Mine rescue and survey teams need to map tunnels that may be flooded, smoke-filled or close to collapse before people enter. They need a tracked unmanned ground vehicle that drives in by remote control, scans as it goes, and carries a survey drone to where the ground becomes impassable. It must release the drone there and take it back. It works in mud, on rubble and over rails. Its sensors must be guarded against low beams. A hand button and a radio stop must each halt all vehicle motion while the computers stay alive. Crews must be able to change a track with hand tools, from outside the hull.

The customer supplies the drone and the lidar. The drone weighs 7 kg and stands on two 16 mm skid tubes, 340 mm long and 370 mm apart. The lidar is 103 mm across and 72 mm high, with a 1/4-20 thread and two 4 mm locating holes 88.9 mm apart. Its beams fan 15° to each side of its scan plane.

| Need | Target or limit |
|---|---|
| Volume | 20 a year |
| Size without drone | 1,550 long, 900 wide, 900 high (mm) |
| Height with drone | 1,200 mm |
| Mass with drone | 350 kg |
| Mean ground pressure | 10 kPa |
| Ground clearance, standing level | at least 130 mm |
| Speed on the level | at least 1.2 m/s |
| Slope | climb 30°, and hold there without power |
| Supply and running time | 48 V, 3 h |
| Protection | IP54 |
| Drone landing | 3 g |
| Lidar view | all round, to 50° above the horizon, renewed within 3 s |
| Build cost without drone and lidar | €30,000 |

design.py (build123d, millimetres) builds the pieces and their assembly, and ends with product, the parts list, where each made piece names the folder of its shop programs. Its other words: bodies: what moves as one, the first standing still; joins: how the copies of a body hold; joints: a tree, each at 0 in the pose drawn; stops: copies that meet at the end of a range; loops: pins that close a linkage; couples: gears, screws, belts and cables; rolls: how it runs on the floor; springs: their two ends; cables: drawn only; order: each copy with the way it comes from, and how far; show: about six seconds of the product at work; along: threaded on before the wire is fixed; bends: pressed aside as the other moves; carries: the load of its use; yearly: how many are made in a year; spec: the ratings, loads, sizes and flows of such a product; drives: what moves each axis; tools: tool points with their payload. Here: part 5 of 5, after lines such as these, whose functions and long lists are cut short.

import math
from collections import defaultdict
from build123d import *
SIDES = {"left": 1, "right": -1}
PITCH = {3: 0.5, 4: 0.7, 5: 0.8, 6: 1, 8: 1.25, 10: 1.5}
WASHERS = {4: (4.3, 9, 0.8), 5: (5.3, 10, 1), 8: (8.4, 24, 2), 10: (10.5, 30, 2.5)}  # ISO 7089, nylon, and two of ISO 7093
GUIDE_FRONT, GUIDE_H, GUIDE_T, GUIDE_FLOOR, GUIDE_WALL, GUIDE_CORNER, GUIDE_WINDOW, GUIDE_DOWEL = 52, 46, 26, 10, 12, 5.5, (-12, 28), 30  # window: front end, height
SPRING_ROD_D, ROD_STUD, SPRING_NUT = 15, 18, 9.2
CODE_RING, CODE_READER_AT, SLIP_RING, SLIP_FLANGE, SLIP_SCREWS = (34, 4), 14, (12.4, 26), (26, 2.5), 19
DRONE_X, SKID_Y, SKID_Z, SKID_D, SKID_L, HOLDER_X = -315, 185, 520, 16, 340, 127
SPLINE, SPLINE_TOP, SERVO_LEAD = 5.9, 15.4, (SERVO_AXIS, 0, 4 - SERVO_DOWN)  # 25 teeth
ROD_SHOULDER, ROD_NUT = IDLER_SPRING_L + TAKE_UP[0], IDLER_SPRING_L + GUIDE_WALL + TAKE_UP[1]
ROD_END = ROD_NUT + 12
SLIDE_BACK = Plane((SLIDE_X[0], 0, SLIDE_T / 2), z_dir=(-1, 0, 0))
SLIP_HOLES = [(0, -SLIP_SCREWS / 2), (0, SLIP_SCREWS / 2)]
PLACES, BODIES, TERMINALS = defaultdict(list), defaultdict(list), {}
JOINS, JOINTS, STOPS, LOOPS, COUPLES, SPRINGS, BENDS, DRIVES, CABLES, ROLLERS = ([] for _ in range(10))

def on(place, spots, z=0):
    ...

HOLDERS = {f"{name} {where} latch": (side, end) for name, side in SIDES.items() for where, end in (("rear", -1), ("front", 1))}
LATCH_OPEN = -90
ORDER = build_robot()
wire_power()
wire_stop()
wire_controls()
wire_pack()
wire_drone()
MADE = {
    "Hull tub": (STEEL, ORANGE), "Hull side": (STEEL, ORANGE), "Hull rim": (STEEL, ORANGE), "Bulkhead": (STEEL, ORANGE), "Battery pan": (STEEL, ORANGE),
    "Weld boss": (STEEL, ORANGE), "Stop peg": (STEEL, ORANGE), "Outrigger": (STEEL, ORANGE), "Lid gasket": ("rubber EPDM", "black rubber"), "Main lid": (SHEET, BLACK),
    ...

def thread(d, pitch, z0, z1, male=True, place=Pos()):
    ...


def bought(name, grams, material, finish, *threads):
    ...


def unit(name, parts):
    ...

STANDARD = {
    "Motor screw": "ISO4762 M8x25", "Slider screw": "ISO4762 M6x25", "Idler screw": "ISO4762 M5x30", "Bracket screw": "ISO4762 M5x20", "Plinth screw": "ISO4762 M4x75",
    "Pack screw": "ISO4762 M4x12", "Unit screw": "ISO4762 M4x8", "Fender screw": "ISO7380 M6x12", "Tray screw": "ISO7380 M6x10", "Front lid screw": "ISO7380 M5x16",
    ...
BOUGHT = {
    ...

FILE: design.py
    **unit("capsule slip ring 12.4 mm, 12 ways 2 A, Ethernet", {"Slip ring stator": (8, "PC", "black plastic", *[thread(3, 0.5, 0, SLIP_FLANGE[1] + 2, False, place) for place in on(Pos(), SLIP_HOLES)]), "Slip ring rotor": (3, "PC", "black plastic")}),
    **unit("16-beam lidar 103 x 72 with its scan motor, 12 V 8 W", {"Lidar base": (290, "aluminium", "aluminium", thread(6.35, 1.27, 0, 8, False)), "Lidar window": (60, "PC", "#1c3a86 plastic"), "Lidar cap": (130, "aluminium", "aluminium"), "Lidar scanner": (350, "aluminium", "black paint")}),
    **unit("digital hobby servo, case 40.4 x 20, metal gears, 180 deg, 1.4 N m stalled at 5 V", {"Servo case": (58, "PA6", "black plastic"), "Servo output": (2, "steel", "steel", thread(3, 0.5, SPLINE_TOP, SPLINE_TOP - 4.8, False))}),
    "Servo horn": bought("aluminium servo arm, 25 teeth, 19 long", 0.9, "aluminium", "aluminium"),
    **unit("quadcopter 670 mm: airframe, brushless motors, 17 inch propellers, lidar scanner and gimbal camera", {
        "Drone airframe": (1900, "PA6", "#1b1c1e plastic"), "Drone motor": (130, "aluminium", "black paint"), "Drone propeller": (90, "PA6", "#222325 plastic"),
        "Drone counter propeller": (90, "PA6", "#222325 plastic"), "Drone battery": (880, "PC", "#2a2b2e plastic"),
        "Drone scanner": (950, "aluminium", "#1b1c1e paint"), "Drone lidar": (420, "PC", "#1d56b0 plastic"), "Drone lidar cap": (85, "aluminium", "#2a2b2e paint"), "Drone gimbal": (60, "aluminium", "#b3202c paint"),
        "Drone camera": (520, "PC", "#242528 plastic"), "Drone GPS": (30, "ABS", "white plastic"), "Drone plug": (8, "PA6", "#e8a321 plastic")}),
}
PIECES = {name: {"folder": name.lower().replace(" ", "_"), "material": material, "finish": finish} for name, (material, finish) in MADE.items()}
PIECES["Idler slide"]["threads"] = [thread(8, PITCH[8], 0, -ROD_STUD, False, Location(SLIDE_BACK))]
PIECES["Spring rod"]["threads"] = [thread(8, PITCH[8], -ROD_STUD, -WASHERS[8][2]), thread(8, PITCH[8], ROD_END, ROD_SHOULDER + GUIDE_WALL - 2)]


def tracks(degrees):
    return {f"{name} sprocket": degrees for name in SIDES}


product = {
    "name": "Tracked ground robot with lidar pack and drone deck",
    "yearly": 20,
    "pieces": {**PIECES, **{name: {"bought": size} for name, size in STANDARD.items()}, **BOUGHT},
    "bodies": dict(BODIES),
    "joins": JOINS,
    "joints": JOINTS,
    "stops": STOPS,
    "loops": LOOPS,
    "couples": COUPLES,
    "springs": SPRINGS,
    "bends": BENDS,
    "rolls": {"along": [1, 0, 0], "wheels": ROLLERS[:1], "driven_by": ROLLERS[0][0]},
    "drives": DRIVES,
    "tools": [{"on": "Skid holder-1", "at": [DRONE_X, 0, SKID_Z], "payload_kg": 7}],
    "cables": CABLES,
    "order": ORDER,
    "show": [
        {"move": {**tracks(540), "turntable": 360, "scanner": 3600}, "seconds": 2.5, "steady": True},
        *[{"move": {latch: LATCH_OPEN, "turntable": 360 + 60 * k, "scanner": 3600 + 600 * k}, "seconds": 0.35, "steady": True} for k, latch in enumerate(HOLDERS, 1)],
        {"move": {"drone": 400, **{f"propeller {k}": (-1) ** k * 3600 for k in range(1, 5)}, "turntable": 840, "scanner": 8400}, "seconds": 1.5},
        {"move": {**tracks(360), "turntable": 990, "scanner": 9900}, "seconds": 0.9, "steady": True},
    ],
    "carries": [{"on": [f"Skid holder-{k}" for k in range(1, 5)], "newtons": 210}],  # the drone, landing at 3 g
    "spec": {"size": [1400, None, 1000], "grams": 300000, "volts": 48, "ip": 54, "run_hours": 3},
}
